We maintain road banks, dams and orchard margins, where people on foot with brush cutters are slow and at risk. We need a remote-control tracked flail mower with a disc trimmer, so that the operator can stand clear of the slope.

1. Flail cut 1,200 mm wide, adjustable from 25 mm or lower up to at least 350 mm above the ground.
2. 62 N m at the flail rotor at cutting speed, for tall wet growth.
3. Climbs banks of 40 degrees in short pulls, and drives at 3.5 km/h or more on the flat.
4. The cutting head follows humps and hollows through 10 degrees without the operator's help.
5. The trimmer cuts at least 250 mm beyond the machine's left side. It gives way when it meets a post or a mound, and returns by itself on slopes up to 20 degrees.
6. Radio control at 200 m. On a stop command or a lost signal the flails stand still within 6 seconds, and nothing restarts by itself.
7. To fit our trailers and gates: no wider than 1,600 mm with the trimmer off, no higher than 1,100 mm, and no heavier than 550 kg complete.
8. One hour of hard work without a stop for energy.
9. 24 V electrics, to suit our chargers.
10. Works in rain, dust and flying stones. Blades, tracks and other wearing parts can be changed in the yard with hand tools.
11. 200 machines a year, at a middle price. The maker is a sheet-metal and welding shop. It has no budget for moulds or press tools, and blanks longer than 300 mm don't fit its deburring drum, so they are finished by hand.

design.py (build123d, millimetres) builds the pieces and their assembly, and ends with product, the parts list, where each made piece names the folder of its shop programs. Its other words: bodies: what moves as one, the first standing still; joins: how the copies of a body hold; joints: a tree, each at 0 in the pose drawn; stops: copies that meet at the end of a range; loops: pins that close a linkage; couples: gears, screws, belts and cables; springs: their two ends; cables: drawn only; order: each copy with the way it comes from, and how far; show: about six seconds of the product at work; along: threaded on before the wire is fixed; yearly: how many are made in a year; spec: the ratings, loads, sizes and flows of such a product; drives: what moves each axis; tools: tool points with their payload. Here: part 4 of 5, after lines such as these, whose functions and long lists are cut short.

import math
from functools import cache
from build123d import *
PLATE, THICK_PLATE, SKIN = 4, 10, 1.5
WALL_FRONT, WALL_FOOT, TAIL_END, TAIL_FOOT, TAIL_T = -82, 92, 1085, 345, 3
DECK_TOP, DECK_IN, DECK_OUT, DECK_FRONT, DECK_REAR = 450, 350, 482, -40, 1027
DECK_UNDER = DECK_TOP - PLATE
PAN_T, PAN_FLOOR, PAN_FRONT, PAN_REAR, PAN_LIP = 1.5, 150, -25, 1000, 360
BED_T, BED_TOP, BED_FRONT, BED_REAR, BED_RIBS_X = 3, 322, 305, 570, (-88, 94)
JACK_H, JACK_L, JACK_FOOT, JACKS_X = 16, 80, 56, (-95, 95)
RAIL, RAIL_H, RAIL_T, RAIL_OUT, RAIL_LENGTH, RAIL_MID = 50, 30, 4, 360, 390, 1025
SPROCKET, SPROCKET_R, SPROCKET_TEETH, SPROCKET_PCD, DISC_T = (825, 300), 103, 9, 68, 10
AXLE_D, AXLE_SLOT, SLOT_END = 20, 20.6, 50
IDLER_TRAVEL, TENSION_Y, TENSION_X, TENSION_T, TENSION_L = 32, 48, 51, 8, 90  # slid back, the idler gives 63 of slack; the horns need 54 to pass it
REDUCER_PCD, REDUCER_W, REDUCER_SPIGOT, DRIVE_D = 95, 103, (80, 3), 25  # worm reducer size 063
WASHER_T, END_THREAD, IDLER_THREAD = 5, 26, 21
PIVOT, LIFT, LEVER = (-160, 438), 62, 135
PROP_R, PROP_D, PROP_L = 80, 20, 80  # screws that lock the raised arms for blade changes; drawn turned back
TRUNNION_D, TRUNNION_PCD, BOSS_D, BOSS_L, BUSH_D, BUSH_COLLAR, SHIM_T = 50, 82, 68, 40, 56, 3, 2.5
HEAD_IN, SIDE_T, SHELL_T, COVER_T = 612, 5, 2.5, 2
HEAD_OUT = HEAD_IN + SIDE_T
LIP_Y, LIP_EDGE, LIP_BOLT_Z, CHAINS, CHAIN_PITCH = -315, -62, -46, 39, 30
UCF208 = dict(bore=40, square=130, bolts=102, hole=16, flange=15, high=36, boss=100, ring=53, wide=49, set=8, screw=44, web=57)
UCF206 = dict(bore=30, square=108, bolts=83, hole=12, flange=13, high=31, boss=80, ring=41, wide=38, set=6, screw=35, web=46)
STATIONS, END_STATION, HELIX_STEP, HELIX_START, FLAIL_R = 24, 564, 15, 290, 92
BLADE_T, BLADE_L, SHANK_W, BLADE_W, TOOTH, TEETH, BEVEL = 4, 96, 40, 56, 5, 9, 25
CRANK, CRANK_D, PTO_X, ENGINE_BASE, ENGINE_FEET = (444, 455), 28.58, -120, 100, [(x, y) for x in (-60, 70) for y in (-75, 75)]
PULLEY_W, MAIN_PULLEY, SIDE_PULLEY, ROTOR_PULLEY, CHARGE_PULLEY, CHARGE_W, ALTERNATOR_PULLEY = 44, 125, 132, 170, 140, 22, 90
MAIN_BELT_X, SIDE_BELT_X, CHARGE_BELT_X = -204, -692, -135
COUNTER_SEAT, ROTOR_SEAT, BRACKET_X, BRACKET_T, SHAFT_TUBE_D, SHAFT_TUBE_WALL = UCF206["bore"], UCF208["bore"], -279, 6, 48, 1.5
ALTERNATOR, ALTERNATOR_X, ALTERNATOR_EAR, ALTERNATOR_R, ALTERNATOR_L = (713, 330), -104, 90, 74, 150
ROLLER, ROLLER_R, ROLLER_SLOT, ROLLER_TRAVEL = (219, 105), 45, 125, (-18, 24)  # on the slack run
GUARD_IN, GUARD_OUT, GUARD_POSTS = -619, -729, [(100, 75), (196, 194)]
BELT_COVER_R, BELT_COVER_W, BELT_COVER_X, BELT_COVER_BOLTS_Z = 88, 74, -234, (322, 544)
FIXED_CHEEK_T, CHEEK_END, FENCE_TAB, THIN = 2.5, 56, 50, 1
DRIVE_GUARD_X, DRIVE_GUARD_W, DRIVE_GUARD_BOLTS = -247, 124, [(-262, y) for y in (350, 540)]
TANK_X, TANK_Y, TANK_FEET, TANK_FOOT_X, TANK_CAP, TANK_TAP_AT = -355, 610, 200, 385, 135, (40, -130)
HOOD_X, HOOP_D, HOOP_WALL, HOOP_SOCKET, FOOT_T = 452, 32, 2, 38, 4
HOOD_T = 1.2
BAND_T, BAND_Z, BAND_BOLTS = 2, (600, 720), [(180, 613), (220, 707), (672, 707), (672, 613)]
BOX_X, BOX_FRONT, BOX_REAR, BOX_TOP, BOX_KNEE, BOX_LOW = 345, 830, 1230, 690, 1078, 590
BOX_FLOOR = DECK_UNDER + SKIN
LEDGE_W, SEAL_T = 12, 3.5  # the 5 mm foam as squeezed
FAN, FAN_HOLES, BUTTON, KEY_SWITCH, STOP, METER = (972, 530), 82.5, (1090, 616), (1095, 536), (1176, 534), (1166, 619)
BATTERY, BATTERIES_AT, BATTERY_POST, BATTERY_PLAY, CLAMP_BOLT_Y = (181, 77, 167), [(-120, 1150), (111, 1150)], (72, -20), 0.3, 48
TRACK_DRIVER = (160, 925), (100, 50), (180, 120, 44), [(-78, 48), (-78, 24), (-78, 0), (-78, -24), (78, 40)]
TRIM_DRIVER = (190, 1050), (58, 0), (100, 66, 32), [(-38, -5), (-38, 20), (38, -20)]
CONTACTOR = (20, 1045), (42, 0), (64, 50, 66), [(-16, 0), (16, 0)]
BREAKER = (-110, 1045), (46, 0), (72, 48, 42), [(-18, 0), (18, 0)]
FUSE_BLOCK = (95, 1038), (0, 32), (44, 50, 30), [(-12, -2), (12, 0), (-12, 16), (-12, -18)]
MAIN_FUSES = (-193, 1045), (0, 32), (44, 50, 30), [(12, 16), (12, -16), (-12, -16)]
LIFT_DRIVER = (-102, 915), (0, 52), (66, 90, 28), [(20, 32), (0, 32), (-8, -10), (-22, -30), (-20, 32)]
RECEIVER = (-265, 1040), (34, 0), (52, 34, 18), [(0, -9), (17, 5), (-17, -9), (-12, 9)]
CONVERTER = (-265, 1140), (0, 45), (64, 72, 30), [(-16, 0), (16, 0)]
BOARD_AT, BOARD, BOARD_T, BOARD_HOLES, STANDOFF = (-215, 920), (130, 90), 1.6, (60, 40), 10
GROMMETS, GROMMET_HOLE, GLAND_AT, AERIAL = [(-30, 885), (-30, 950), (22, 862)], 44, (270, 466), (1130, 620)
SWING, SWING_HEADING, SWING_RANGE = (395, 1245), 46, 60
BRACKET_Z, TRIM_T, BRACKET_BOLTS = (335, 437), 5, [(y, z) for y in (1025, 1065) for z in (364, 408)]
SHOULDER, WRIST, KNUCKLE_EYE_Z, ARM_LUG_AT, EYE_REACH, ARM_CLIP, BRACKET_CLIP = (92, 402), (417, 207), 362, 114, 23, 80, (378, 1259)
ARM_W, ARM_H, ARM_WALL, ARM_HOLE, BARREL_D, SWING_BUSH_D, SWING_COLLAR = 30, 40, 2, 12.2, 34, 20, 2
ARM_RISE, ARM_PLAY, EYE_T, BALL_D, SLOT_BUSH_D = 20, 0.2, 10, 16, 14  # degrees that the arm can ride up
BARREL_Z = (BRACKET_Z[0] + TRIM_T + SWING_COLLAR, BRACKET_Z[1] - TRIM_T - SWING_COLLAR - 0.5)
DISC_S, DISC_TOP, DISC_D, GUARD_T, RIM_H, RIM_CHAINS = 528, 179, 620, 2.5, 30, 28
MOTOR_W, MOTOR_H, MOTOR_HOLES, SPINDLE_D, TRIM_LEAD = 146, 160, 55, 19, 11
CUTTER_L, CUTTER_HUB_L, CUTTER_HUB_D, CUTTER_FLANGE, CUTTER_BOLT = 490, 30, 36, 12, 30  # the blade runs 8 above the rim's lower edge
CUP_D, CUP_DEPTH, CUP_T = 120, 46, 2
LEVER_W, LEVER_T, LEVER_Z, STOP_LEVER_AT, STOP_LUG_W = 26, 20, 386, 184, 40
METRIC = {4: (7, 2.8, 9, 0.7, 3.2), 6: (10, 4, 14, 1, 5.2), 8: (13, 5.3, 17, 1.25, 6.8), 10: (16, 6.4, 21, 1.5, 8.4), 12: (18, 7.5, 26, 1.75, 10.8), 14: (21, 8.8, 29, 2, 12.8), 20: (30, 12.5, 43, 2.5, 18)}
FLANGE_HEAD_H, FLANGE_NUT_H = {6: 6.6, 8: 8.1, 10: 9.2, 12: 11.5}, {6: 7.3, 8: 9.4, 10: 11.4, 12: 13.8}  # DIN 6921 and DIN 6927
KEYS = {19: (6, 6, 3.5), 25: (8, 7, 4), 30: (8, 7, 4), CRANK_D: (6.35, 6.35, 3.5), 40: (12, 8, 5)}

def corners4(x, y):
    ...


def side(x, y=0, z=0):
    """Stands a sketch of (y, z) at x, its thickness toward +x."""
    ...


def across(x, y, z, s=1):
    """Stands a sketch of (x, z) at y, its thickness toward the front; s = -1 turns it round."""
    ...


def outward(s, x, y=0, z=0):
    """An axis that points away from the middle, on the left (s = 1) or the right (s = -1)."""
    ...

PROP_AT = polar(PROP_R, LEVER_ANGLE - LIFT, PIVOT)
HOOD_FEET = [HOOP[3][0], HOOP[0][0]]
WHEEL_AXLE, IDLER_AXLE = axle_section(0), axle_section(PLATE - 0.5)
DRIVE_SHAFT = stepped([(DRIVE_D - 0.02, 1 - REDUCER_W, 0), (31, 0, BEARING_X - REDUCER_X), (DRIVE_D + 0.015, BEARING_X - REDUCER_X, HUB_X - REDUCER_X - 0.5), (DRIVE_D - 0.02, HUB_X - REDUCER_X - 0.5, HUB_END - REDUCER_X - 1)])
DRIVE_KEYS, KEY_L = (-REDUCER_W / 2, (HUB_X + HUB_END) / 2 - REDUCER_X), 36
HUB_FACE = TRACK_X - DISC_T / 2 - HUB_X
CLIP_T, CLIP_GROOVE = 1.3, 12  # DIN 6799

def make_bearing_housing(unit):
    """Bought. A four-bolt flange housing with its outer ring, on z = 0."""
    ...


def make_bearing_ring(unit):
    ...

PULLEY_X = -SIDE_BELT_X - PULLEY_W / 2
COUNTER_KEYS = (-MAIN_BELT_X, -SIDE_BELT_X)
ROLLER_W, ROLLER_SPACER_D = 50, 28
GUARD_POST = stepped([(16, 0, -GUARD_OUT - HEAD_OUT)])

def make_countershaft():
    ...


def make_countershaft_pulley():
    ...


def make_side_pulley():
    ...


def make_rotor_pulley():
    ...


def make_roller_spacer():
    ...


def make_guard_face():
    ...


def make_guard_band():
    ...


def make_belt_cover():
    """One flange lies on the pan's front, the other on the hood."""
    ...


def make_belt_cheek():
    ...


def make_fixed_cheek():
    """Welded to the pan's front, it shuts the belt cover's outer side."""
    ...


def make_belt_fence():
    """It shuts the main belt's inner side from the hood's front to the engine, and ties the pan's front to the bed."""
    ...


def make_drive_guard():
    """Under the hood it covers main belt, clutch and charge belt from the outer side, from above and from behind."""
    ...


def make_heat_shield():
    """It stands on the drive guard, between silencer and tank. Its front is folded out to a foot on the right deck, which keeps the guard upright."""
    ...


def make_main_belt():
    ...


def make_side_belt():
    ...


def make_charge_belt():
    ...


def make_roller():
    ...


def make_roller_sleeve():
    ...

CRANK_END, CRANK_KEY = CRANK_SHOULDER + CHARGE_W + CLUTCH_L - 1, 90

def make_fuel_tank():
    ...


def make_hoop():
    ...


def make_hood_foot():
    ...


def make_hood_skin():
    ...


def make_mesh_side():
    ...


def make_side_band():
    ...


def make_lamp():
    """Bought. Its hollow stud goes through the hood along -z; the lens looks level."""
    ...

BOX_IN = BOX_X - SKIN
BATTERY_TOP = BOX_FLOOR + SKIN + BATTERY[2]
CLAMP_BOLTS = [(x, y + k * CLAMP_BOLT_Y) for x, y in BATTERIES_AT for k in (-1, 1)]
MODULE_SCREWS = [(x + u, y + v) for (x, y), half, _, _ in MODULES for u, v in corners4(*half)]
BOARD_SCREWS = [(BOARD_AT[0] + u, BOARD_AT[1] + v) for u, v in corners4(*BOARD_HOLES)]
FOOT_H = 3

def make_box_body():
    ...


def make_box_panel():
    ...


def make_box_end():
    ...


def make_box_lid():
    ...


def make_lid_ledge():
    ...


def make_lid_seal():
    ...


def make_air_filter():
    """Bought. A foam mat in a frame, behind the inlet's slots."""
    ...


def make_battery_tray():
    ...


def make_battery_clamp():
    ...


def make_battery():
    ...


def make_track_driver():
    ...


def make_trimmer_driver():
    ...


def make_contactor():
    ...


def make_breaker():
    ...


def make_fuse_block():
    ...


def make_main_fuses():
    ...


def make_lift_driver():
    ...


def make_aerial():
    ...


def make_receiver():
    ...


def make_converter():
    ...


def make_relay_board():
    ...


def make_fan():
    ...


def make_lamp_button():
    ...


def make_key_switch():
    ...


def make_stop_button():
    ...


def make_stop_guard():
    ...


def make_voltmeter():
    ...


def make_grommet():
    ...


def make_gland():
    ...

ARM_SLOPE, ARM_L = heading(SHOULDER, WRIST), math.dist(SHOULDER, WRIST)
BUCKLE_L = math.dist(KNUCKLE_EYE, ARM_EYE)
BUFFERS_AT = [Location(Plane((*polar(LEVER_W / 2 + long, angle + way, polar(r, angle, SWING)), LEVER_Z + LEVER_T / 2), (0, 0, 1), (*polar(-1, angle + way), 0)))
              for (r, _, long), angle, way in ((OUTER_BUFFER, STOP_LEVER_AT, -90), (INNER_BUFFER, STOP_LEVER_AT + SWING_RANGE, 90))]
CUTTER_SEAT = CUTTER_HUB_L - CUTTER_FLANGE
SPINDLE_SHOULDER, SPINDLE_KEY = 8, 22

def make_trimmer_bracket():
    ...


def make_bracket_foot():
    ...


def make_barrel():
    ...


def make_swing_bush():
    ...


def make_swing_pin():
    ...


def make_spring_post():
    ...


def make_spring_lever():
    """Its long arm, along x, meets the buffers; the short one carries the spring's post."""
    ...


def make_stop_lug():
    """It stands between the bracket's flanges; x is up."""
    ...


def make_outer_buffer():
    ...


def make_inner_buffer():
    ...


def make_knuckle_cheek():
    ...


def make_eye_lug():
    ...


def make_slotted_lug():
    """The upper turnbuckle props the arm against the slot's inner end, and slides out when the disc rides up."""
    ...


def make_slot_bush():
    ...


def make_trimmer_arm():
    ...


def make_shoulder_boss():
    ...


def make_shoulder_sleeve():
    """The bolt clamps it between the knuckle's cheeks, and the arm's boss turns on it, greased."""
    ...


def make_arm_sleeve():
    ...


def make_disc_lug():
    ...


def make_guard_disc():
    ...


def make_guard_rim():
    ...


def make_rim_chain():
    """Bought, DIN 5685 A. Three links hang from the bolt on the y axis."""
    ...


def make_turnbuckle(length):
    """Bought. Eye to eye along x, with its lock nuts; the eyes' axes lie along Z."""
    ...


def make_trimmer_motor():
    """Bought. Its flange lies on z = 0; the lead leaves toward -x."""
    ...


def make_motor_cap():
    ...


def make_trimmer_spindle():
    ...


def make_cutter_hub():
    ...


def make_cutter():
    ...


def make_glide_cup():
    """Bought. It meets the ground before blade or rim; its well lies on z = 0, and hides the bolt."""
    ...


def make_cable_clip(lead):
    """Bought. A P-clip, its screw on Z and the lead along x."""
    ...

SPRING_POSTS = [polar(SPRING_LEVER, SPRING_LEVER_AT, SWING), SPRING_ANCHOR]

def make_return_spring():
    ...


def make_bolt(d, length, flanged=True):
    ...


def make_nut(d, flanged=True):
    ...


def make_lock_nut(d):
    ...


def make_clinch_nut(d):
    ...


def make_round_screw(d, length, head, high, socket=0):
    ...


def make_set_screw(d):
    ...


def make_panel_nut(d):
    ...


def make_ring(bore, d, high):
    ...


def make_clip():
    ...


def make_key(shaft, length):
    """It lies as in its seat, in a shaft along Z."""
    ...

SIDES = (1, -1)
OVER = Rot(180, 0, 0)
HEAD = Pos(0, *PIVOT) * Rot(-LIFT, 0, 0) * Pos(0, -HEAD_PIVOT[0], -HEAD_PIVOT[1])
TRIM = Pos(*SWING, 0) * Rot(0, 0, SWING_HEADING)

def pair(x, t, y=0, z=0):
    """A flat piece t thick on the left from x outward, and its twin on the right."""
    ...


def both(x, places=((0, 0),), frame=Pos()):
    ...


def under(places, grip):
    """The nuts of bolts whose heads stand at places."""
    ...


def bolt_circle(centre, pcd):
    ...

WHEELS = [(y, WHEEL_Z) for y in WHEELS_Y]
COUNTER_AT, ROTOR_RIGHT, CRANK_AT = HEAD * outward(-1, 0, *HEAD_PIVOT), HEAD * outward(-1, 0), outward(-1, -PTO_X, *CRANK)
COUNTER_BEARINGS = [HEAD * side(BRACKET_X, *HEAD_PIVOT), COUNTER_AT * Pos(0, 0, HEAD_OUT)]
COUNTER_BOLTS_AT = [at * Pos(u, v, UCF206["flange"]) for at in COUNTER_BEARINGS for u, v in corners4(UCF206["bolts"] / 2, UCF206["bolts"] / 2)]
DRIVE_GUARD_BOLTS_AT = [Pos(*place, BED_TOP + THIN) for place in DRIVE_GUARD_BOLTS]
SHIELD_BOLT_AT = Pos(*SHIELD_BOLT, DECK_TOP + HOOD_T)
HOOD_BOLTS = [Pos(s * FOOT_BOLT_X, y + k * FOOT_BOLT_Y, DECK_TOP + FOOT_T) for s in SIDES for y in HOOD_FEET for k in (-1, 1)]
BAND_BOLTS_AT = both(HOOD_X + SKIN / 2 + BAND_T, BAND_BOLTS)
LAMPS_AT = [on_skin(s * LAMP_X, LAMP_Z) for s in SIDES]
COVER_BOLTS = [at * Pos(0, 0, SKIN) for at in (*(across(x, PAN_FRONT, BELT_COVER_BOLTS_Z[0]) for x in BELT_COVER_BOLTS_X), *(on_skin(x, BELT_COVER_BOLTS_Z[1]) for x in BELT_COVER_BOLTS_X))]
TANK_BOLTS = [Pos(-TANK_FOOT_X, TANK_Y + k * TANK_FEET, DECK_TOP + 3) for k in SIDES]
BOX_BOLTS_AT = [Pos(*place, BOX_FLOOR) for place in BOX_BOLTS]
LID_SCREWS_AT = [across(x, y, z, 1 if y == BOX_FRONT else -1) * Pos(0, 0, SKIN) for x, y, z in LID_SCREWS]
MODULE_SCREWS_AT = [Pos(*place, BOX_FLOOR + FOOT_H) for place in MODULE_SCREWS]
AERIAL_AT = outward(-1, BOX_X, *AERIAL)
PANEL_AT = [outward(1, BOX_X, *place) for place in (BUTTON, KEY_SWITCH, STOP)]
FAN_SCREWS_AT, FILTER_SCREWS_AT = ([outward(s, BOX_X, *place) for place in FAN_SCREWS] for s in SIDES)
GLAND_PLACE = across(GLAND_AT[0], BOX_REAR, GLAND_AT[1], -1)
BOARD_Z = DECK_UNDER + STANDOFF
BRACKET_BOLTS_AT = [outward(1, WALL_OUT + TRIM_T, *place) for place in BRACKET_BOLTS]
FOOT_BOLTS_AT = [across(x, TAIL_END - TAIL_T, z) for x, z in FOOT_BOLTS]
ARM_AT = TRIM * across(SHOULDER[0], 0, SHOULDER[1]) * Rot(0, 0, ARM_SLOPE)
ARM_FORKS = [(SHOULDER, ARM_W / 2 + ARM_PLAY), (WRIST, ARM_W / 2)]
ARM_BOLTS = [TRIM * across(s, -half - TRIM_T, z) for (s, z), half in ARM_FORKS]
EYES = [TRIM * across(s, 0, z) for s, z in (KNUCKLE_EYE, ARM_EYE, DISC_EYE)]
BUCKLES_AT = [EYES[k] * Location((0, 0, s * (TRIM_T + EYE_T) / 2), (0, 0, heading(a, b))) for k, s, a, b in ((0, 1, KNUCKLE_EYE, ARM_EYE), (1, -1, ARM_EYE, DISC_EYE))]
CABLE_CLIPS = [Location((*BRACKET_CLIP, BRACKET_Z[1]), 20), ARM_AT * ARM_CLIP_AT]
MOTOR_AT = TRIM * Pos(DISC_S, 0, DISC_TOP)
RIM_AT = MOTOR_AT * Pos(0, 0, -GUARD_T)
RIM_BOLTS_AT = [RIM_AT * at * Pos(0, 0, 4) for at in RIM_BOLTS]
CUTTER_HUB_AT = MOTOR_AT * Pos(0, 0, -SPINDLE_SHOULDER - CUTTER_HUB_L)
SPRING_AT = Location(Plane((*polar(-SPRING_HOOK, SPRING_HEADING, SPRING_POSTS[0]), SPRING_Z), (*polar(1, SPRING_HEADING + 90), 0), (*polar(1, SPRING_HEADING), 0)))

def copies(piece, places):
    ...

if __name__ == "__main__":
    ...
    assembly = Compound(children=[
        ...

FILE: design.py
        COUNTER_AT * make_countershaft(),  # Countershaft-1
        *copies(make_bearing_housing(UCF206), COUNTER_BEARINGS),  # Counter bearing
        *copies(make_bearing_ring(UCF206), COUNTER_BEARINGS),  # Counter bearing ring
        *copies(make_set_screw(6), [at * Location((0, 21, UCF206["screw"]), (-90, 0, 0)) for at in COUNTER_BEARINGS]),  # Counter set screw
        *copies(make_bolt(10, 35), COUNTER_BOLTS_AT),  # Counter bolt
        *copies(make_nut(10), under(COUNTER_BOLTS_AT[:4], UCF206["flange"] + BRACKET_T) + under(COUNTER_BOLTS_AT[4:], UCF206["flange"] + SIDE_T)),  # Counter nut
        *copies(make_key(COUNTER_SEAT, KEY_L), [COUNTER_AT * Pos(0, 0, z) for z in COUNTER_KEYS]),  # Counter key
        COUNTER_AT * Pos(0, 0, PULLEY_W / 2 - MAIN_BELT_X) * OVER * make_countershaft_pulley(),  # Countershaft pulley-1
        COUNTER_AT * Pos(0, 0, PULLEY_X) * make_side_pulley(),  # Side pulley-1
        ROTOR_RIGHT * Pos(0, 0, -SIDE_BELT_X) * make_key(ROTOR_SEAT, KEY_L),  # Rotor key-1
        ROTOR_RIGHT * Pos(0, 0, PULLEY_X) * make_rotor_pulley(),  # Rotor pulley-1
        side(MAIN_BELT_X) * make_main_belt(),  # Main belt-1
        HEAD * side(SIDE_BELT_X) * make_side_belt(),  # Side belt-1
        side(CHARGE_BELT_X) * make_charge_belt(),  # Charge belt-1
        HEAD * outward(-1, HEAD_OUT, *ROLLER) * make_roller_spacer(),  # Roller spacer-1
        HEAD * side(SIDE_BELT_X - ROLLER_W / 2, *ROLLER) * make_roller(),  # Tension roller-1
        HEAD * side(SIDE_BELT_X - ROLLER_W / 2, *ROLLER) * make_roller_sleeve(),  # Roller sleeve-1
        HEAD * outward(-1, ROLLER_W / 2 - SIDE_BELT_X, *ROLLER) * make_bolt(12, 130, False),  # Roller bolt-1
        HEAD * side(-HEAD_IN, *ROLLER) * make_nut(12),  # Roller nut-1
        HEAD * side(GUARD_OUT) * make_guard_band(),  # Guard band-1
        HEAD * side(GUARD_OUT - SKIN) * make_guard_face(),  # Guard face-1
        *copies(make_bolt(8, 16), both(SKIN - GUARD_OUT, GUARD_POSTS, HEAD)[2:]),  # Guard bolt
        side(BELT_COVER_X) * make_belt_cover(),  # Belt cover-1
        side(BELT_COVER_X + BELT_COVER_W) * make_belt_cheek(),  # Belt cheek-1
        side(BELT_COVER_X - FIXED_CHEEK_T) * make_fixed_cheek(),  # Fixed cheek-1
        side(BELT_COVER_X + BELT_COVER_W) * make_belt_fence(),  # Belt fence-1
        side(DRIVE_GUARD_X) * make_drive_guard(),  # Drive guard-1
        side(DRIVE_GUARD_X - HOOD_T) * make_heat_shield(),  # Heat shield-1
        *copies(make_bolt(6, 10), [*DRIVE_GUARD_BOLTS_AT, SHIELD_BOLT_AT]),  # Drive guard bolt
        *copies(make_clinch_nut(6), under(DRIVE_GUARD_BOLTS_AT, THIN + BED_T) + under([SHIELD_BOLT_AT], HOOD_T + PLATE)),  # Drive guard nut
        *copies(make_bolt(6, 10), COVER_BOLTS),  # Cover bolt
        *copies(make_clinch_nut(6), under(COVER_BOLTS[:2], SKIN + PAN_T) + under(COVER_BOLTS[2:], SKIN + HOOD_T)),  # Cover nut
        Pos(TANK_X, TANK_Y, DECK_TOP) * make_fuel_tank(),  # Fuel tank-1
        *copies(make_bolt(6, 12), TANK_BOLTS),  # Tank bolt
        *copies(make_clinch_nut(6), under(TANK_BOLTS, 3 + PLATE)),  # Tank nut

        *copies(make_hoop(), [side(s * HOOD_X) for s in SIDES]),  # Hoop
        *copies(make_hood_foot(), [Pos(s * HOOD_X, y, DECK_TOP) * Rot(0, 0, 90 - 90 * s) for s in SIDES for y in HOOD_FEET]),  # Hood foot
        make_hood_skin(),  # Hood skin-1
        *copies(make_mesh_side(), pair(HOOD_X - SKIN / 2, SKIN)),  # Mesh side
        *copies(make_side_band(), pair(HOOD_X + SKIN / 2, BAND_T)),  # Side band
        *copies(make_bolt(6, 16), BAND_BOLTS_AT),  # Band bolt
        *copies(make_nut(6), under(BAND_BOLTS_AT, BAND_T + SKIN)),  # Band nut
        *copies(make_bolt(8, 20), HOOD_BOLTS),  # Hood bolt
        *copies(make_nut(8), under(HOOD_BOLTS, FOOT_T + PLATE)),  # Hood nut

        *copies(make_lamp(), LAMPS_AT),  # Work lamp
        *copies(make_nut(10), under(LAMPS_AT, HOOD_T)),  # Lamp nut

        make_box_body(),  # Box body-1
        side(BOX_IN) * make_box_panel(),  # Box panel-1
        side(-BOX_X) * make_box_end(),  # Box end-1
        make_box_lid(),  # Box lid-1
        *copies(make_lid_ledge(), pair(BOX_IN - LEDGE_W, LEDGE_W)),  # Lid ledge
        *copies(make_lid_seal(), pair(BOX_IN - LEDGE_W + 1, LEDGE_W - 2)),  # Lid seal
        *copies(make_bolt(6, 10), BOX_BOLTS_AT),  # Box bolt
        *copies(make_clinch_nut(6), under(BOX_BOLTS_AT, SKIN + RAIL_T)),  # Box nut
        *copies(make_round_screw(4, 8, 8, 3.1), LID_SCREWS_AT),  # Lid screw
        *copies(make_clinch_nut(4), under(LID_SCREWS_AT, 2 * SKIN)),  # Lid nut
        *copies(make_battery_tray(), [Pos(*place, BOX_FLOOR) for place in BATTERIES_AT]),  # Battery tray
        *copies(make_battery(), [Pos(*place, BOX_FLOOR + SKIN) for place in BATTERIES_AT]),  # Battery
        *copies(make_battery_clamp(), [Pos(*place, BATTERY_TOP) for place in BATTERIES_AT]),  # Battery clamp
        *copies(make_bolt(6, 190), [Pos(*place, BATTERY_TOP + PLATE) for place in CLAMP_BOLTS]),  # Clamp bolt
        *copies(make_nut(6), [Pos(*place, DECK_UNDER) * OVER for place in CLAMP_BOLTS]),  # Clamp nut
        Pos(*TRACK_DRIVER[0], BOX_FLOOR) * make_track_driver(),  # Track driver-1
        Pos(*TRIM_DRIVER[0], BOX_FLOOR) * make_trimmer_driver(),  # Trimmer driver-1
        Pos(*CONTACTOR[0], BOX_FLOOR) * make_contactor(),  # Contactor-1
        Pos(*BREAKER[0], BOX_FLOOR) * make_breaker(),  # Breaker-1
        Pos(*FUSE_BLOCK[0], BOX_FLOOR) * make_fuse_block(),  # Fuse block-1
        Pos(*MAIN_FUSES[0], BOX_FLOOR) * make_main_fuses(),  # Main fuses-1
        Pos(*LIFT_DRIVER[0], BOX_FLOOR) * make_lift_driver(),  # Lift driver-1
        Pos(*RECEIVER[0], BOX_FLOOR) * make_receiver(),  # Receiver-1
        AERIAL_AT * make_aerial(),  # Aerial-1
        *copies(make_nut(10), under([AERIAL_AT], SKIN)),  # Aerial nut
        Pos(*CONVERTER[0], BOX_FLOOR) * make_converter(),  # Converter-1
        *copies(make_round_screw(4, 8, 8, 3.1), MODULE_SCREWS_AT),  # Module screw
        *copies(make_clinch_nut(4), under(MODULE_SCREWS_AT, FOOT_H + SKIN)),  # Module nut
        *copies(make_ring(3, 4.2, STANDOFF), [Pos(*place, DECK_UNDER) for place in BOARD_SCREWS]),  # Standoff
        Pos(*BOARD_AT, BOARD_Z) * make_relay_board(),  # Relay board-1
        *copies(make_round_screw(3, 6, 5.6, 2.4), [Pos(*place, BOARD_Z + BOARD_T) for place in BOARD_SCREWS]),  # Board screw
        side(BOX_IN - 25, *FAN) * make_fan(),  # Fan-1
        *copies(make_round_screw(4, 35, 8, 3.1), FAN_SCREWS_AT),  # Fan screw
        *copies(make_lock_nut(4), under(FAN_SCREWS_AT, SKIN + 25)),  # Fan nut
        outward(-1, BOX_IN, *FAN) * OVER * make_air_filter(),  # Air filter-1
        *copies(make_round_screw(4, 10, 8, 3.1), FILTER_SCREWS_AT),  # Filter screw
        *copies(make_lock_nut(4), under(FILTER_SCREWS_AT, SKIN + 2)),  # Filter nut
        PANEL_AT[0] * make_lamp_button(),  # Lamp button-1
        PANEL_AT[1] * make_key_switch(),  # Key switch-1
        PANEL_AT[2] * make_stop_guard(),  # Stop guard-1
        PANEL_AT[2] * Pos(0, 0, 2) * make_stop_button(),  # Stop button-1
        *copies(make_panel_nut(22), under(PANEL_AT, SKIN)),  # Panel nut
        outward(1, BOX_X, *METER) * make_voltmeter(),  # Voltmeter-1
        *copies(make_grommet(), [Pos(*place, DECK_UNDER) for place in GROMMETS]),  # Grommet
        GLAND_PLACE * make_gland(),  # Gland-1
        *copies(make_panel_nut(20), under([GLAND_PLACE], SKIN)),  # Gland nut

        make_trimmer_bracket(),  # Trimmer bracket-1
        *copies(make_bolt(10, 25), BRACKET_BOLTS_AT),  # Bracket bolt
        *copies(make_nut(10), under(BRACKET_BOLTS_AT, TRIM_T + PLATE)),  # Bracket nut
        across(0, TAIL_END + TRIM_T, 0) * make_bracket_foot(),  # Bracket foot-1
        *copies(make_bolt(10, 25), FOOT_BOLTS_AT),  # Foot bolt
        *copies(make_nut(10), under(FOOT_BOLTS_AT, TRIM_T + TAIL_T)),  # Foot nut
        *copies(make_stop_lug(), [at * Pos(0, 0, -THICK_PLATE) for at in BUFFERS_AT]),  # Stop lug
        BUFFERS_AT[0] * make_outer_buffer(),  # Outer buffer-1
        BUFFERS_AT[1] * make_inner_buffer(),  # Inner buffer-1
        Pos(*SWING, BRACKET_Z[1]) * make_swing_pin(),  # Swing pin-1
        Pos(*SWING, BRACKET_Z[0] - 0.22 - CLIP_T) * make_clip(),  # Swing clip-1
        Pos(*SWING, BARREL_Z[0]) * make_barrel(),  # Barrel-1
        *copies(make_swing_bush(), [Pos(*SWING, BARREL_Z[0]) * OVER, Pos(*SWING, BARREL_Z[1])]),  # Swing bush
        Location((*SWING, LEVER_Z), STOP_LEVER_AT) * make_spring_lever(),  # Spring lever-1
        *copies(make_spring_post(), [Pos(*SPRING_POSTS[0], LEVER_Z + 12) * OVER, Pos(*SPRING_POSTS[1], BRACKET_Z[0])]),  # Spring post
        SPRING_AT * make_return_spring(),  # Return spring-1
        *copies(make_knuckle_cheek(), [TRIM * across(0, t, 0) for t in (-ARM_FORKS[0][1], ARM_FORKS[0][1] + TRIM_T)]),  # Knuckle cheek
        EYES[0] * Pos(0, 0, -TRIM_T / 2 - ARM_PLAY) * make_slotted_lug(),  # Slotted lug-1
        EYES[0] * Pos(0, 0, TRIM_T / 2) * OVER * make_slot_bush(),  # Slot bush-1
        *copies(make_eye_lug(), [at * Location((0, 0, -TRIM_T / 2), (0, 0, angle)) for at, angle in zip(EYES[1:], (ARM_SLOPE - 90, 90))]),  # Eye lug
        ARM_AT * make_trimmer_arm(),  # Trimmer arm-1
        ARM_AT * Pos(0, 0, -ARM_W / 2) * make_shoulder_boss(),  # Shoulder boss-1
        ARM_AT * Pos(0, 0, -ARM_W / 2 - ARM_PLAY) * make_shoulder_sleeve(),  # Shoulder sleeve-1
        ARM_AT * Pos(ARM_L, 0, ARM_WALL - ARM_W / 2) * make_arm_sleeve(),  # Arm sleeve-1
        *copies(make_bolt(12, 60), ARM_BOLTS),  # Arm bolt
        *copies(make_nut(12), [under([at], 2 * (half + TRIM_T))[0] for at, (_, half) in zip(ARM_BOLTS, ARM_FORKS)]),  # Arm nut
        *copies(make_turnbuckle(BUCKLE_L), BUCKLES_AT),  # Turnbuckle
        *copies(make_ring(10.1, BALL_D, EYE_T), [at * Pos(x, 0, -EYE_T / 2) for at in BUCKLES_AT for x in (0, BUCKLE_L)]),  # Turnbuckle ball
        *copies(make_bolt(10, 30), [EYES[0] * Pos(0, 0, TRIM_T / 2 + EYE_T), EYES[2] * Pos(0, 0, TRIM_T / 2)]),  # Eye bolt
        EYES[1] * Pos(0, 0, TRIM_T / 2 + EYE_T) * make_bolt(10, 40),  # Middle eye bolt-1
        *copies(make_nut(10), [at * OVER * Pos(0, 0, TRIM_T / 2 + t) for at, t in zip(EYES, (2 * ARM_PLAY, EYE_T, EYE_T))]),  # Eye nut
        *copies(make_cable_clip(TRIM_LEAD), CABLE_CLIPS),  # Cable clip
        CABLE_CLIPS[0] * Pos(0, 0, 1.5) * make_round_screw(4, 8, 8, 3.1),  # Bracket clip screw-1
        CABLE_CLIPS[1] * Pos(0, 0, 1.5) * make_round_screw(4.2, 9.5, 8, 3.4),  # Clip screw-1
        RIM_AT * make_guard_disc(),  # Guard disc-1
        RIM_AT * make_guard_rim(),  # Guard rim-1
        *copies(make_disc_lug(), [TRIM * across(WRIST[0], t, WRIST[1]) for t in (-ARM_W / 2, ARM_W / 2 + TRIM_T)]),  # Disc lug
        *copies(make_rim_chain(), [at * Location((0, 0, -2), (-90, 0, 0)) for at in RIM_BOLTS_AT]),  # Rim chain
        *copies(make_bolt(6, 16), RIM_BOLTS_AT),  # Rim bolt
        *copies(make_nut(6), under(RIM_BOLTS_AT, 4 + GUARD_T + 0.06)),  # Rim nut
        MOTOR_AT * make_trimmer_motor(),  # Trimmer motor-1
        MOTOR_AT * Pos(0, 0, MOTOR_H - 60) * make_motor_cap(),  # Motor cap-1
        MOTOR_AT * make_trimmer_spindle(),  # Trimmer spindle-1
        *copies(make_bolt(8, 16), [RIM_AT * Pos(*place) * OVER for place in corners4(MOTOR_HOLES, MOTOR_HOLES)]),  # Motor bolt
        MOTOR_AT * Pos(0, 0, -SPINDLE_SHOULDER - CUTTER_HUB_L / 2) * make_key(SPINDLE_D, SPINDLE_KEY),  # Spindle key-1
        CUTTER_HUB_AT * make_cutter_hub(),  # Cutter hub-1
        CUTTER_HUB_AT * Location((0, 0, CUTTER_SEAT - BLADE_T), (0, 0, 90)) * make_cutter(),  # Cutter-1
        *copies(make_bolt(8, 16), [CUTTER_HUB_AT * Pos(0, k * CUTTER_BOLT, CUTTER_SEAT - BLADE_T) * OVER for k in SIDES]),  # Cutter bolt
        CUTTER_HUB_AT * make_glide_cup(),  # Glide cup-1
        CUTTER_HUB_AT * Pos(0, 0, -CUP_T) * OVER * make_bolt(8, 20),  # Cup bolt-1
    ])


# ---------------------------------------------------------------- the product
GREY, ORANGE, BLACK, RED, ZINC, YELLOW_ZINC = "#585b64 paint", "#f4632a paint", "#1d1e21 paint", "#a3161c paint", "zinc steel", "brass"
S235, S355, DC01, C45, FREE, BRONZE = "mild steel S235", "structural steel S355", "steel DC01", "steel C45", "free-cutting steel 11SMnPb30", "phosphor bronze"


def n(name, *numbers):
    return [f"{name}-{k}" for k in numbers]


def span(name, last, first=1, step=1):
    return n(name, *range(first, last + 1, step))


def made(material, finish, *names, **more):
    return {name: {"folder": name.lower().replace(" ", "_"), "material": material, "finish": finish, **more} for name in names}


def thread(d, start, end, male=False, pitch=None):
    return {"male": male, "d": d, "pitch": pitch or METRIC[d][3], "from": list(start), "to": list(end)}


def bolts(d, length, *names, finish=YELLOW_ZINC, kind="flange bolt DIN 6921 8.8"):
    return {name: {"bought": f"{kind} M{d}x{length}", "material": "steel", "finish": finish, "threads": [thread(d, (0, 0, 0), (0, 0, -length), True)]} for name in names}


def nuts(d, *names, finish=YELLOW_ZINC):
    return {name: {"bought": f"flange lock nut DIN 6927 M{d}", "material": "steel", "finish": finish, "threads": [thread(d, (0, 0, 0), (0, 0, FLANGE_NUT_H[d]))]} for name in names}


def unit(bought, material="steel", **parts):
    """A bought unit; each of its parts is (finish, grams) or (finish, grams, threads)."""
    return {name.replace("_", " "): {"bought": bought, "material": "steel" if part[0] == "steel" else material, "finish": part[0], "grams": part[1], **({"threads": part[2]} if part[2:] else {})} for name, part in parts.items()}


def standard(bought, *names):
    return {name: {"bought": bought} for name in names}


def end_threads(section, ends=(0, -1), d=12, depth=END_THREAD):
    return [thread(d, (0, 0, section[k][1]), (0, 0, section[k][1] + depth * (-1 if k else 1))) for k in ends]


def through(d, places, t):
    return [thread(d, (*place, 0), (*place, t)) for place in places]


def set_thread(bearing):
    return [thread(bearing["set"], (0, bearing["ring"] / 2, bearing["screw"]), (0, bearing["bore"] / 2, bearing["screw"]))]


PANEL_THREAD = [thread(22, (0, 0, 0), (0, 0, -14), True, 1.5)]
BUFFER_STUD = [thread(10, (0, 0, 0), (0, 0, -THICK_PLATE), True)]
LOCK_BOLT, BUTTON_HEAD = "serrated flange lock bolt with threadlocker 8.8", "low button head socket screw 8.8"
PIECES = {
    **made(S235, GREY, "Belly pan", "Engine bed", "Deck", "Box rail", "Tail plate", "Actuator lug", "Alternator bracket", "Left beam", "Right beam", "Front gusset", "Rear gusset", "Beam rib", "Shell", "Rear shell", "Left side plate", "Right side plate",
           "Slot cover", "Skid runner", "Skid web", "Countershaft bracket", "Hoop", "Hood foot", "Bed rib", "Clutch stop", "Tail gusset", "Tension lug", "Fixed cheek", "Inner shaft tube", "Outer shaft tube"),
    **made(S355, GREY, "Side wall", "Lift arm", "Arm boss", "Cross tube"),
    **made(S355, GREY, "Pivot plate", threads=[*through(10, bolt_circle(PIVOT, TRUNNION_PCD), THICK_PLATE), *through(PROP_D, [PROP_AT], THICK_PLATE)]),
    **made(S235, GREY, "Jack lug", "Roller lug", threads=through(10, [(0, 0)], THICK_PLATE)),
    **made(S235, GREY, "Guard post", threads=end_threads(GUARD_POST, [-1], 8, 18)),
    **made(DC01, GREY, "Hood skin", "Mesh side", "Guard band", "Guard face", "Belt cover", "Belt cheek", "Belt fence", "Drive guard", "Heat shield"),
    **made(S235, ORANGE, "Push bar"),
    **made(DC01, ORANGE, "Side band", "Box body", "Box panel", "Box end", "Box lid", "Lid ledge", "Battery tray"),
    **made(DC01, ZINC, "Wheel dish"),
    **made(S235, ZINC, "Wheel hub", "End washer", "Battery clamp"),
    **made(S355, BLACK, "Sprocket", "Idler disc", "Idler hub", "Spring lever", "Spring post", "Trimmer arm", "Shoulder boss"),
    **made(S355, BLACK, "Trimmer bracket", threads=[thread(4, (*BRACKET_CLIP, BRACKET_Z[1]), (*BRACKET_CLIP, BRACKET_Z[1] - TRIM_T))]),
    **made(S355, BLACK, "Stop lug", threads=through(10, [(0, 0)], THICK_PLATE)),
    **made(C45, BLACK, "Sprocket hub", threads=[thread(8, (*place, HUB_FACE), (*place, HUB_FACE - 12)) for place in bolt_circle((0, 0), SPROCKET_PCD)]),
    **made(S235, BLACK, "Idler washer", "Bracket foot", "Barrel", "Knuckle cheek", "Eye lug", "Slotted lug", "Guard disc", "Guard rim", "Disc lug"),
    **made(C45, ZINC, "Wheel axle", threads=end_threads(WHEEL_AXLE)),
    **made(C45, ZINC, "Idler axle", threads=[*end_threads(IDLER_AXLE, depth=IDLER_THREAD), *(thread(10, (-AXLE_D / 2, 0, s * TENSION_X), (AXLE_D / 2, 0, s * TENSION_X)) for s in SIDES)]),
    **made(C45, ZINC, "Drive shaft", threads=end_threads(DRIVE_SHAFT)),
    **made(C45, ZINC, "Countershaft", "Trunnion", "Actuator pin", "Swing pin", "Flail bush", "Slot bush", "Shoulder sleeve"),
    **made(FREE, ZINC, "Axle spacer", "Idler spacer", "Roller spacer", "Arm sleeve", "Axle housing"),
    **made(C45, ZINC, "Cutter hub", threads=[thread(8, (0, k * CUTTER_BOLT, CUTTER_SEAT), (0, k * CUTTER_BOLT, CUTTER_HUB_L)) for k in SIDES]),
    **made(BRONZE, "bronze", "Pivot bush", "Swing bush"),
    **made(S355, RED, "Rotor tube", "End disc", "Left stub", "Right stub", "Lug", "Balance weight"),
    **made("alloy steel 42CrMo4", "blackened steel", "Straight blade", "Wing blade", "Cutter"),
    **made("spring steel", ZINC, "Return spring"),
    **made("FR4", "green plastic", "Relay board"),

    **unit("rubber track 180x72x35, steel-corded", "rubber", Track=("black rubber", 11000)),
    **unit("brushless DC motor 24 V 1000 W 3000 rpm with worm gear 30:1, Hall sensors and spring brake", "aluminium",
           Track_gearmotor=("aluminium", 11400, [thread(8, (*place, z), (*place, z + deep)) for place in bolt_circle((0, 0), REDUCER_PCD) for z, deep in ((0, -16), (-REDUCER_W, 16))]), Gearmotor_output=("steel", 600)),
    **unit("linear actuator 24 V 6000 N, 150 mm stroke, self-locking screw, limit switches", "aluminium", Actuator=("aluminium", 3300), Actuator_rod=("steel", 900)),
    **unit("V-twin petrol engine 764 cc 18 kW 3600 rpm with guarded silencer, fuel pump, 12 V starter and throttle servo", "aluminium",
           Engine=("#232426 paint", 48000, [thread(10, (y, BED_TOP - CRANK[1], x - PTO_X), (y, BED_TOP - CRANK[1] + 26, x - PTO_X)) for x, y in ENGINE_FEET]),
           Crankshaft=("steel", 750, [thread(12, (0, 0, CRANK_END), (0, 0, CRANK_END - END_THREAD))])),
    **unit("electromagnetic PTO clutch and brake 24 V 50 W, 28.58 bore, 135 N m, spring brake 20 N m, with pulley SPB 125 x 2", Clutch=(ZINC, 3900), Clutch_field=("black paint", 1400)),
    **{name: piece for part, d, bore, grams in (("Countershaft_pulley", MAIN_PULLEY, COUNTER_SEAT, 2500), ("Side_pulley", SIDE_PULLEY, COUNTER_SEAT, 2800), ("Rotor_pulley", ROTOR_PULLEY, ROTOR_SEAT, 4300))
       for name, piece in unit(f"V pulley SPB {d} x 2 with taper bush 2012, {bore} bore", "cast iron", **{part: (BLACK, grams)}).items()},
    **unit(f"V pulley SPA {CHARGE_PULLEY} x 1, 28.58 bore with keyway", "cast iron", Charge_pulley=(BLACK, 1600)),
    **unit("alternator 28 V 150 A with regulator and pulley SPA 90", "aluminium", Alternator=("aluminium", 7000, through(10, [(0, k * ALTERNATOR_EAR) for k in SIDES], 18)), Alternator_rotor=("steel", 800)),
    **unit("brushless motor 24 V 750 W 3000 rpm with Hall sensors", "aluminium", Trimmer_motor=("aluminium", 4200, through(8, corners4(MOTOR_HOLES, MOTOR_HOLES), 18)), Motor_cap=("#2a2b2e plastic", 250),
           Trimmer_spindle=("steel", 210, [thread(8, (0, 0, 1 - SPINDLE_SHOULDER - CUTTER_HUB_L), (0, 0, 23 - SPINDLE_SHOULDER - CUTTER_HUB_L))])),
    **unit("flange ball bearing unit UCF208", "cast iron", Rotor_bearing=("#5d7a5c paint", 1550), Rotor_bearing_ring=("steel", 350, set_thread(UCF208))),
    **unit("flange ball bearing unit UCF206", "cast iron", Counter_bearing=("#5d7a5c paint", 900), Counter_bearing_ring=("steel", 200, set_thread(UCF206))),
    **unit("snap-in end cover for UCF208", "PP", Bearing_cap=("black plastic", 25)),
    **unit("flat belt idler roller 90 x 48 on two ball bearings", Tension_roller=(ZINC, 700), Roller_sleeve=("steel", 150)),
    **unit("banded V-belt 2/XPB 1600", "rubber", Main_belt=("black rubber", 750)),
    **unit("banded V-belt 2/XPB 1320", "rubber", Side_belt=("black rubber", 620)),
    **unit("V-belt XPA 957", "rubber", Charge_belt=("black rubber", 100)),
    **unit("conical rubber buffer 60 x 60 with M10 stud", "rubber", Outer_buffer=("black rubber", 190, BUFFER_STUD)),
    **unit("conical rubber buffer 36 x 20 with M10 stud", "rubber", Inner_buffer=("black rubber", 45, BUFFER_STUD)),
    **unit("steel glide cup 120 mm for brush cutters", Glide_cup=(ZINC, 330)),
    **unit("self-adhesive closed-cell foam strip 10 x 5", "foam", Lid_seal=("black rubber", 3)),
    **unit("fan filter 92 mm with foam mat", "ABS", Air_filter=("black plastic", 25)),
    **unit("fuel tank 14 L with vented cap and tap", Fuel_tank=(RED, 2900)),
    **unit("long-link chain DIN 5685 C 4 mm, 4 links", Curtain_chain=(ZINC, 34)),
    **unit("link chain 4 mm, 3 links", Rim_chain=(ZINC, 21)),
    **unit("turnbuckle link M10 with right- and left-hand ball rod ends and lock nuts", Turnbuckle=(ZINC, 140), Turnbuckle_ball=("steel", 10)),
    **unit("P-clip 11 mm", Cable_clip=(ZINC, 8)), **unit("P-clip 7 mm", Floor_clip=(ZINC, 6)),
    **unit("shim rings DIN 988 50x62, a pack of 2.5 mm", Pivot_shim=("steel", 20)),
    **unit("aerial 2.4 GHz with hollow M10 stud and lead", "ABS", Aerial=("black plastic", 60, [thread(10, (0, 0, 0), (0, 0, -16), True)])),
    **unit("LED work lamp 24 V 18 W with hollow M10 stud and plug", "aluminium", Work_lamp=("black paint", 300, [thread(10, (0, 0, 0), (0, 0, -16), True)])),
    **unit("lead-acid battery 12 V 20 Ah", "ABS", Battery=("black plastic", 6000)),
    **unit("two-channel brushless motor controller 24 V, 2 x 60 A, 2 x 150 A for a minute, with brake outputs and motor temperature inputs", "aluminium", Track_driver=("aluminium", 1400)),
    **unit("brushless motor controller 24 V 40 A, 80 A peak, with braking", "aluminium", Trimmer_driver=("aluminium", 400)),
    **unit("two-channel DC motor driver 24 V, 2 x 15 A, with current limit and radio input", "aluminium", Lift_driver=("aluminium", 220)),
    **unit("sealed DC contactor 400 A, coil 24 V", "PA6-GF30 V0", Contactor=("black plastic", 450)),
    **unit("DC circuit breaker 300 A", "PA6-GF30 V0", Breaker=("black plastic", 170)),
    **unit("fuse block with three bolt-down fuses, 60 A, 30 A and 15 A", "PA6-GF30 V0", Fuse_block=("black plastic", 110)),
    **unit("fuse block with two bolt-down fuses, 200 A and 10 A", "PA6-GF30 V0", Main_fuses=("black plastic", 110)),
    **unit("radio receiver 2.4 GHz, 10 channels with switched outputs, 300 m, fail-safe", "ABS", Receiver=("black plastic", 30)),
    **unit("DC converter 24 to 13.8 V 10 A", "aluminium", Converter=("aluminium", 280)),
    **unit("fan 92 x 25, 24 V 3 W", "PBT-GF30", Fan=("black plastic", 100)),
    **unit("push button switch 22 mm, latching, 24 V 3 A", "PC", Lamp_button=("red plastic", 35, PANEL_THREAD)),
    **unit("key switch 22 mm, 24 V 10 A", "PA6", Key_switch=("black plastic", 80, PANEL_THREAD)),
    **unit("emergency stop switch 22 mm, two break contacts, 24 V 6 A", "PC", Stop_button=("red plastic", 55, PANEL_THREAD)),
    **unit("guard for a 22 mm emergency stop", "PA6", Stop_guard=("yellow plastic", 18)),
    **unit("panel voltmeter 10 to 60 V, snap-in", "ABS", Voltmeter=("#4a5052 plastic", 35)),
    **unit("lock nut M22x1.5", "PA6", Panel_nut=("black plastic", 3, [thread(22, (0, 0, 0), (0, 0, 5), pitch=1.5)])),
    **unit("cable gland M20", "PA6", Gland=("black plastic", 12, [thread(20, (0, 0, 0), (0, 0, -10), True, 1.5)])),
    **unit("lock nut M20x1.5", "PA6", Gland_nut=("black plastic", 3, [thread(20, (0, 0, 0), (0, 0, 5), pitch=1.5)])),
    **unit("rubber grommet for a 44 mm hole", "rubber", Grommet=("black rubber", 8)),
    **{name: {"bought": f"parallel key DIN 6885 A {KEYS[shaft][0]}x{KEYS[shaft][1]}x{length}", "material": "steel", "finish": "steel"}
       for name, shaft, length in (("Drive key", DRIVE_D, KEY_L), ("Counter key", COUNTER_SEAT, KEY_L), ("Rotor key", ROTOR_SEAT, KEY_L), ("Crank key", CRANK_D, CRANK_KEY), ("Spindle key", SPINDLE_D, SPINDLE_KEY))},

    **unit("sealed ball bearing 6204-2RS", Wheel_inner_ring=("steel", 30), Wheel_outer_ring=("steel", 76)),
    **unit("sealed ball bearing 6205-2RS", Drive_inner_ring=("steel", 38), Drive_outer_ring=("steel", 90)),
    **standard(f"ISO4017 M10x{TENSION_L}", "Tension screw"), **standard(f"ISO4017 M10x{JACK_L}", "Jack screw"), **standard("ISO4032 M10", "Jack nut"),
    **standard("ISO4017 M12x130", "Roller bolt"), **standard("ISO7089 M14", "Head washer"), **standard("ISO7040 M14", "Head nut"),
    **standard("ISO4026 M8x8", "Rotor set screw"), **standard("ISO4026 M6x6", "Counter set screw"), **standard("DIN6799 12", "Actuator clip", "Swing clip"),
    **standard("TAPPING 4.2x9.5", "Clip screw"), **standard(f"STANDOFF M3x{STANDOFF}", "Standoff"), **standard("ISO7045 M3x6", "Board screw"),
    **standard("ISO7045 M4x35", "Fan screw"), **standard("ISO7045 M4x10", "Floor screw", "Filter screw"), **standard("ISO10511 M4", "Fan nut", "Floor nut", "Filter nut"),
    **standard("ISO7045 M4x8", "Lid screw", "Module screw", "Bracket clip screw"), **standard("CLINCH M4", "Lid nut", "Module nut"), **standard("CLINCH M6", "Cover nut", "Tank nut", "Box nut", "Drive guard nut"),
    **bolts(PROP_D, PROP_L, "Prop screw", finish=ZINC, kind="full-thread hexagon screw 8.8"),
    **unit("hexagon nut M20", Prop_nut=(ZINC, 64, [thread(PROP_D, (0, 0, 0), (0, 0, METRIC[PROP_D][4]))])),
    **bolts(14, 45, "Bearing bolt", finish=ZINC, kind=BUTTON_HEAD), **bolts(14, 35, "Skid bolt", finish=ZINC, kind=BUTTON_HEAD),
    # bolts in tapped holes and clinch nuts lock themselves; all others have lock nuts
    **{name: piece for d, length, *names in ((12, 25, "End bolt", "Wheel bolt"), (12, 20, "Idler bolt"), (10, 20, "Trunnion bolt", "Alternator bolt"), (10, 25, "Engine bolt"), (8, 16, "Guard bolt", "Motor bolt", "Cutter bolt"),
                                             (8, 20, "Cup bolt", "Sprocket bolt"), (8, 25, "Housing bolt"), (6, 10, "Box bolt", "Cover bolt", "Drive guard bolt"), (6, 12, "Tank bolt")) for name, piece in bolts(d, length, *names, kind=LOCK_BOLT).items()},
    **bolts(12, 45, "Flail bolt", finish=ZINC, kind="flange bolt DIN 6921 10.9"), **bolts(12, 60, "Arm bolt"),
    **bolts(10, 25, "Bar bolt", "Bracket bolt", "Foot bolt"), **bolts(10, 30, "Eye bolt", finish=ZINC), **bolts(10, 35, "Counter bolt"), **bolts(10, 40, "Middle eye bolt", finish=ZINC),
    **bolts(8, 20, "Curtain bolt", "Hood bolt"), **bolts(6, 16, "Band bolt", "Rim bolt"), **bolts(6, 190, "Clamp bolt"),
    **nuts(12, "Flail nut", finish=ZINC), **nuts(12, "Roller nut", "Arm nut"), **nuts(10, "Bar nut", "Counter nut", "Lamp nut", "Aerial nut", "Bracket nut", "Foot nut", "Eye nut"), **nuts(8, "Curtain nut", "Hood nut"), **nuts(6, "Band nut", "Rim nut", "Clamp nut"),
}

X, Y, Z = Vector(1, 0, 0), Vector(0, 1, 0), Vector(0, 0, 1)
HEAD_REAR, HEAD_UP = HEAD.y_axis.direction, HEAD.z_axis.direction
ALONG_ARM, BESIDE_ARM = TRIM.x_axis.direction, TRIM.y_axis.direction
HANDS = (("left", 1, 1), ("right", 2, -1))  # name, copy, side
ROAD_WHEELS = [(f"{hand} wheel {j + 1}", 3 * (k - 1) + j + 1, s, WHEELS[j]) for hand, k, s in HANDS for j in range(3)]
FLAILS = range(1, STATIONS + 1)


def two(name, k):
    return n(name, 2 * k - 1, 2 * k)


def four(name, k):
    return span(name, 4 * k, 4 * k - 3)


BODIES = {
    "chassis": ["Belly pan-1"],
    "head": ["Shell-1", "Rear shell-1", "Left side plate-1", "Right side plate-1", "Countershaft bracket-1", "Bearing cap-1", "Push bar-1", "Side belt-1", "Roller spacer-1", "Roller sleeve-1", "Roller bolt-1", "Roller nut-1", "Guard band-1", "Guard face-1",
             "Cross tube-1", "Inner shaft tube-1", "Outer shaft tube-1", "Roller lug-1", "Jack screw-3", "Jack nut-3",
             *(c for name in ("Lift arm", "Arm boss", "Pivot bush", "Guard post", "Slot cover", "Skid runner", "Skid web", "Rotor bearing", "Counter bearing", "Guard bolt") for c in span(name, 2)),
             *span("Bearing bolt", 8), *span("Skid bolt", 4), *span("Head washer", 12), *span("Head nut", 12), *span("Bar bolt", 4), *span("Bar nut", 4), *span("Counter bolt", 8), *span("Counter nut", 8),
             *span("Curtain chain", CHAINS), *span("Curtain bolt", CHAINS), *span("Curtain nut", CHAINS), *n("Actuator pin", 2, 4), *n("Actuator clip", 2, 4)],
    "rotor": ["Rotor tube-1", "Left stub-1", "Right stub-1", "Rotor key-1", "Rotor pulley-1", *span("End disc", 2), *span("Rotor bearing ring", 2), *span("Rotor set screw", 2),
              *span("Lug", 2 * STATIONS), *span("Balance weight", 2), *span("Flail bush", STATIONS), *span("Flail bolt", STATIONS), *span("Flail nut", STATIONS)],
    **{f"flail {k}": [f"Straight blade-{k}", *two("Wing blade", k)] for k in FLAILS},
    "countershaft": ["Countershaft-1", "Countershaft pulley-1", "Side pulley-1", *(c for name in ("Counter bearing ring", "Counter set screw", "Counter key") for c in span(name, 2))],
    "crank": ["Crankshaft-1", "Crank key-1", "Charge pulley-1", "Clutch-1", "End washer-7", "End bolt-5"],
    "alternator": ["Alternator rotor-1"],
    "tension roller": ["Tension roller-1"],
    **{f"{hand} sprocket": [*(f"{name}-{k}" for name in ("Drive shaft", "Gearmotor output", "Drive inner ring", "Sprocket hub", "Sprocket")), *four("Sprocket bolt", k), *two("Drive key", k), *two("End washer", k + 1), *two("End bolt", k)] for hand, k, _ in HANDS},
    **{f"{hand} idler": [f"Idler hub-{k}", f"Idler disc-{k}", *two("Wheel outer ring", k + 6)] for hand, k, _ in HANDS},
    **{name: [f"Wheel hub-{k}", *two("Wheel dish", k), *two("Wheel outer ring", k)] for name, k, _, _ in ROAD_WHEELS},
    **{f"{hand} actuator": [f"Actuator-{k}"] for hand, k, _ in HANDS},
    **{f"{hand} rod": [f"Actuator rod-{k}"] for hand, k, _ in HANDS},
    "knuckle": ["Barrel-1", "Spring lever-1", "Spring post-1", "Slotted lug-1", "Shoulder sleeve-1", "Arm bolt-1", "Arm nut-1", *span("Swing bush", 2), *span("Knuckle cheek", 2)],
    "stay": ["Turnbuckle-1", "Turnbuckle ball-1", "Slot bush-1", "Eye bolt-1", "Eye nut-1"],
    "trimmer": ["Trimmer arm-1", "Shoulder boss-1", "Arm sleeve-1", "Middle eye bolt-1", "Guard disc-1", "Guard rim-1", "Trimmer motor-1", "Motor cap-1", "Arm bolt-2", "Arm nut-2", "Turnbuckle-2", "Eye bolt-2", "Cable clip-2", "Clip screw-1",
                *n("Turnbuckle ball", 2, 3, 4), *n("Eye nut", 2, 3), *span("Motor bolt", 4),
                *(c for name in ("Eye lug", "Disc lug") for c in span(name, 2)),
                *span("Rim chain", RIM_CHAINS), *span("Rim bolt", RIM_CHAINS), *span("Rim nut", RIM_CHAINS)],
    "cutter": ["Trimmer spindle-1", "Spindle key-1", "Cutter hub-1", "Cutter-1", "Glide cup-1", "Cup bolt-1", *span("Cutter bolt", 2)],
}


def joined(how, base, *others):
    return [[other, base, how] for other in others]


# MIG fillets, but for the butt seam between the shell's halves; those of the hood and the box are stitched
JOINS = [
    *joined("weld", "Engine bed-1", "Alternator bracket-1", "Clutch stop-1", "Belt fence-1", *span("Actuator lug", 2), *span("Bed rib", 2), *span("Jack lug", 2)), *joined("press", "Engine bed-1", *span("Drive guard nut", 2)),
    *joined("weld", "Belly pan-1", "Engine bed-1", "Alternator bracket-1", "Belt fence-1", "Fixed cheek-1"), *joined("weld", "Tail gusset-1", "Side wall-1", "Tail plate-1", "Belly pan-1"),

    *joined("weld", "Cross tube-1", "Left side plate-1", "Right side plate-1", "Rear shell-1", "Countershaft bracket-1", *span("Lift arm", 2)), ["Inner shaft tube-1", "Countershaft bracket-1", "weld"],
    *joined("weld", "Shell-1", "Left side plate-1", "Right side plate-1", "Rear shell-1"),
    *joined("weld", "Rear shell-1", "Left side plate-1", "Right side plate-1", "Countershaft bracket-1", *span("Lift arm", 2)), *joined("weld", "Right side plate-1", "Roller lug-1", *span("Guard post", 2)),
    *joined("weld", "Rotor tube-1", *span("End disc", 2), *span("Balance weight", 2), *span("Lug", 2 * STATIONS)), ["Left stub-1", "End disc-1", "weld"], ["Right stub-1", "End disc-2", "weld"],
    ["Guard band-1", "Guard face-1", "weld"], ["Belt cheek-1", "Belt cover-1", "weld"], ["Heat shield-1", "Drive guard-1", "weld"], *joined("weld", "Box body-1", "Box panel-1", "Box end-1", *span("Battery tray", 2)),
    *(join for k, end in ((1, "Box panel-1"), (2, "Box end-1")) for join in ([f"Lid ledge-{k}", end, "weld"], [f"Lid seal-{k}", f"Lid ledge-{k}", "glue"])),
    *joined("clamp", "Countershaft-1", "Countershaft pulley-1", "Side pulley-1"), ["Rotor pulley-1", "Right stub-1", "clamp"],
    *joined("weld", "Barrel-1", "Spring lever-1", "Slotted lug-1", *span("Knuckle cheek", 2)), ["Spring post-1", "Spring lever-1", "weld"],
    *joined("weld", "Trimmer bracket-1", "Spring post-2", "Bracket foot-1", *span("Stop lug", 2)), *joined("weld", "Trimmer arm-1", "Eye lug-1", "Shoulder boss-1"),
    *joined("weld", "Guard disc-1", "Guard rim-1", "Eye lug-2", *span("Disc lug", 2)),
    *joined("press", "Barrel-1", *span("Swing bush", 2)), *joined("press", "Box body-1", *span("Standoff", 4), *span("Lid nut", 4), *span("Module nut", len(MODULE_SCREWS))),
    *joined("press", "Belly pan-1", *n("Cover nut", 1, 2)), *joined("press", "Hood skin-1", *n("Cover nut", 3, 4)), *joined("press", "Deck-2", *span("Tank nut", 2), "Drive guard nut-3"),
    ["Bearing cap-1", "Rotor bearing-1", "snap"], ["Voltmeter-1", "Box panel-1", "snap"], *joined("snap", "Box body-1", *span("Grommet", len(GROMMETS))),
    *(join for hand, k, _ in HANDS for join in (
        *joined("weld", f"Side wall-{k}", "Belly pan-1", "Engine bed-1", "Tail plate-1", f"Pivot plate-{k}", f"Deck-{k}", f"{hand.title()} beam-1", f"Front gusset-{k}", f"Rear gusset-{k}", *two("Beam rib", k), f"Tension lug-{2 * k - 1}"),
        *joined("weld", f"{hand.title()} beam-1", f"Front gusset-{k}", f"Rear gusset-{k}", *two("Beam rib", k), f"Tension lug-{2 * k}"),
        *joined("weld", f"Box rail-{k}", f"Deck-{k}", "Belly pan-1", "Tail plate-1"), *joined("press", f"Box rail-{k}", *span("Box nut", 3 * k, 3 * k - 2)),
        *joined("weld", f"Hoop-{k}", "Hood skin-1", f"Mesh side-{k}", *two("Hood foot", k)),
        [f"Arm boss-{k}", f"Lift arm-{k}", "weld"], [f"Pivot bush-{k}", f"Arm boss-{k}", "press"], [f"Skid web-{k}", f"Skid runner-{k}", "weld"],
        [f"Idler disc-{k}", f"Idler hub-{k}", "weld"], *joined("press", f"Idler hub-{k}", *two("Wheel outer ring", k + 6)),
        [f"Drive outer ring-{k}", f"Axle housing-{k}", "press"], [f"Drive inner ring-{k}", f"Drive shaft-{k}", "press"])),
    *(join for _, k, _, _ in ROAD_WHEELS for join in (*joined("weld", f"Wheel hub-{k}", *two("Wheel dish", k)), *joined("press", f"Wheel hub-{k}", *two("Wheel outer ring", k)))),
]


def hinge(name, on, at, axis=X, moves=None, **more):
    return {"name": name, "type": "hinge", "on": on, "moves": moves or name, "at": list(at), "axis": list(axis), **more}
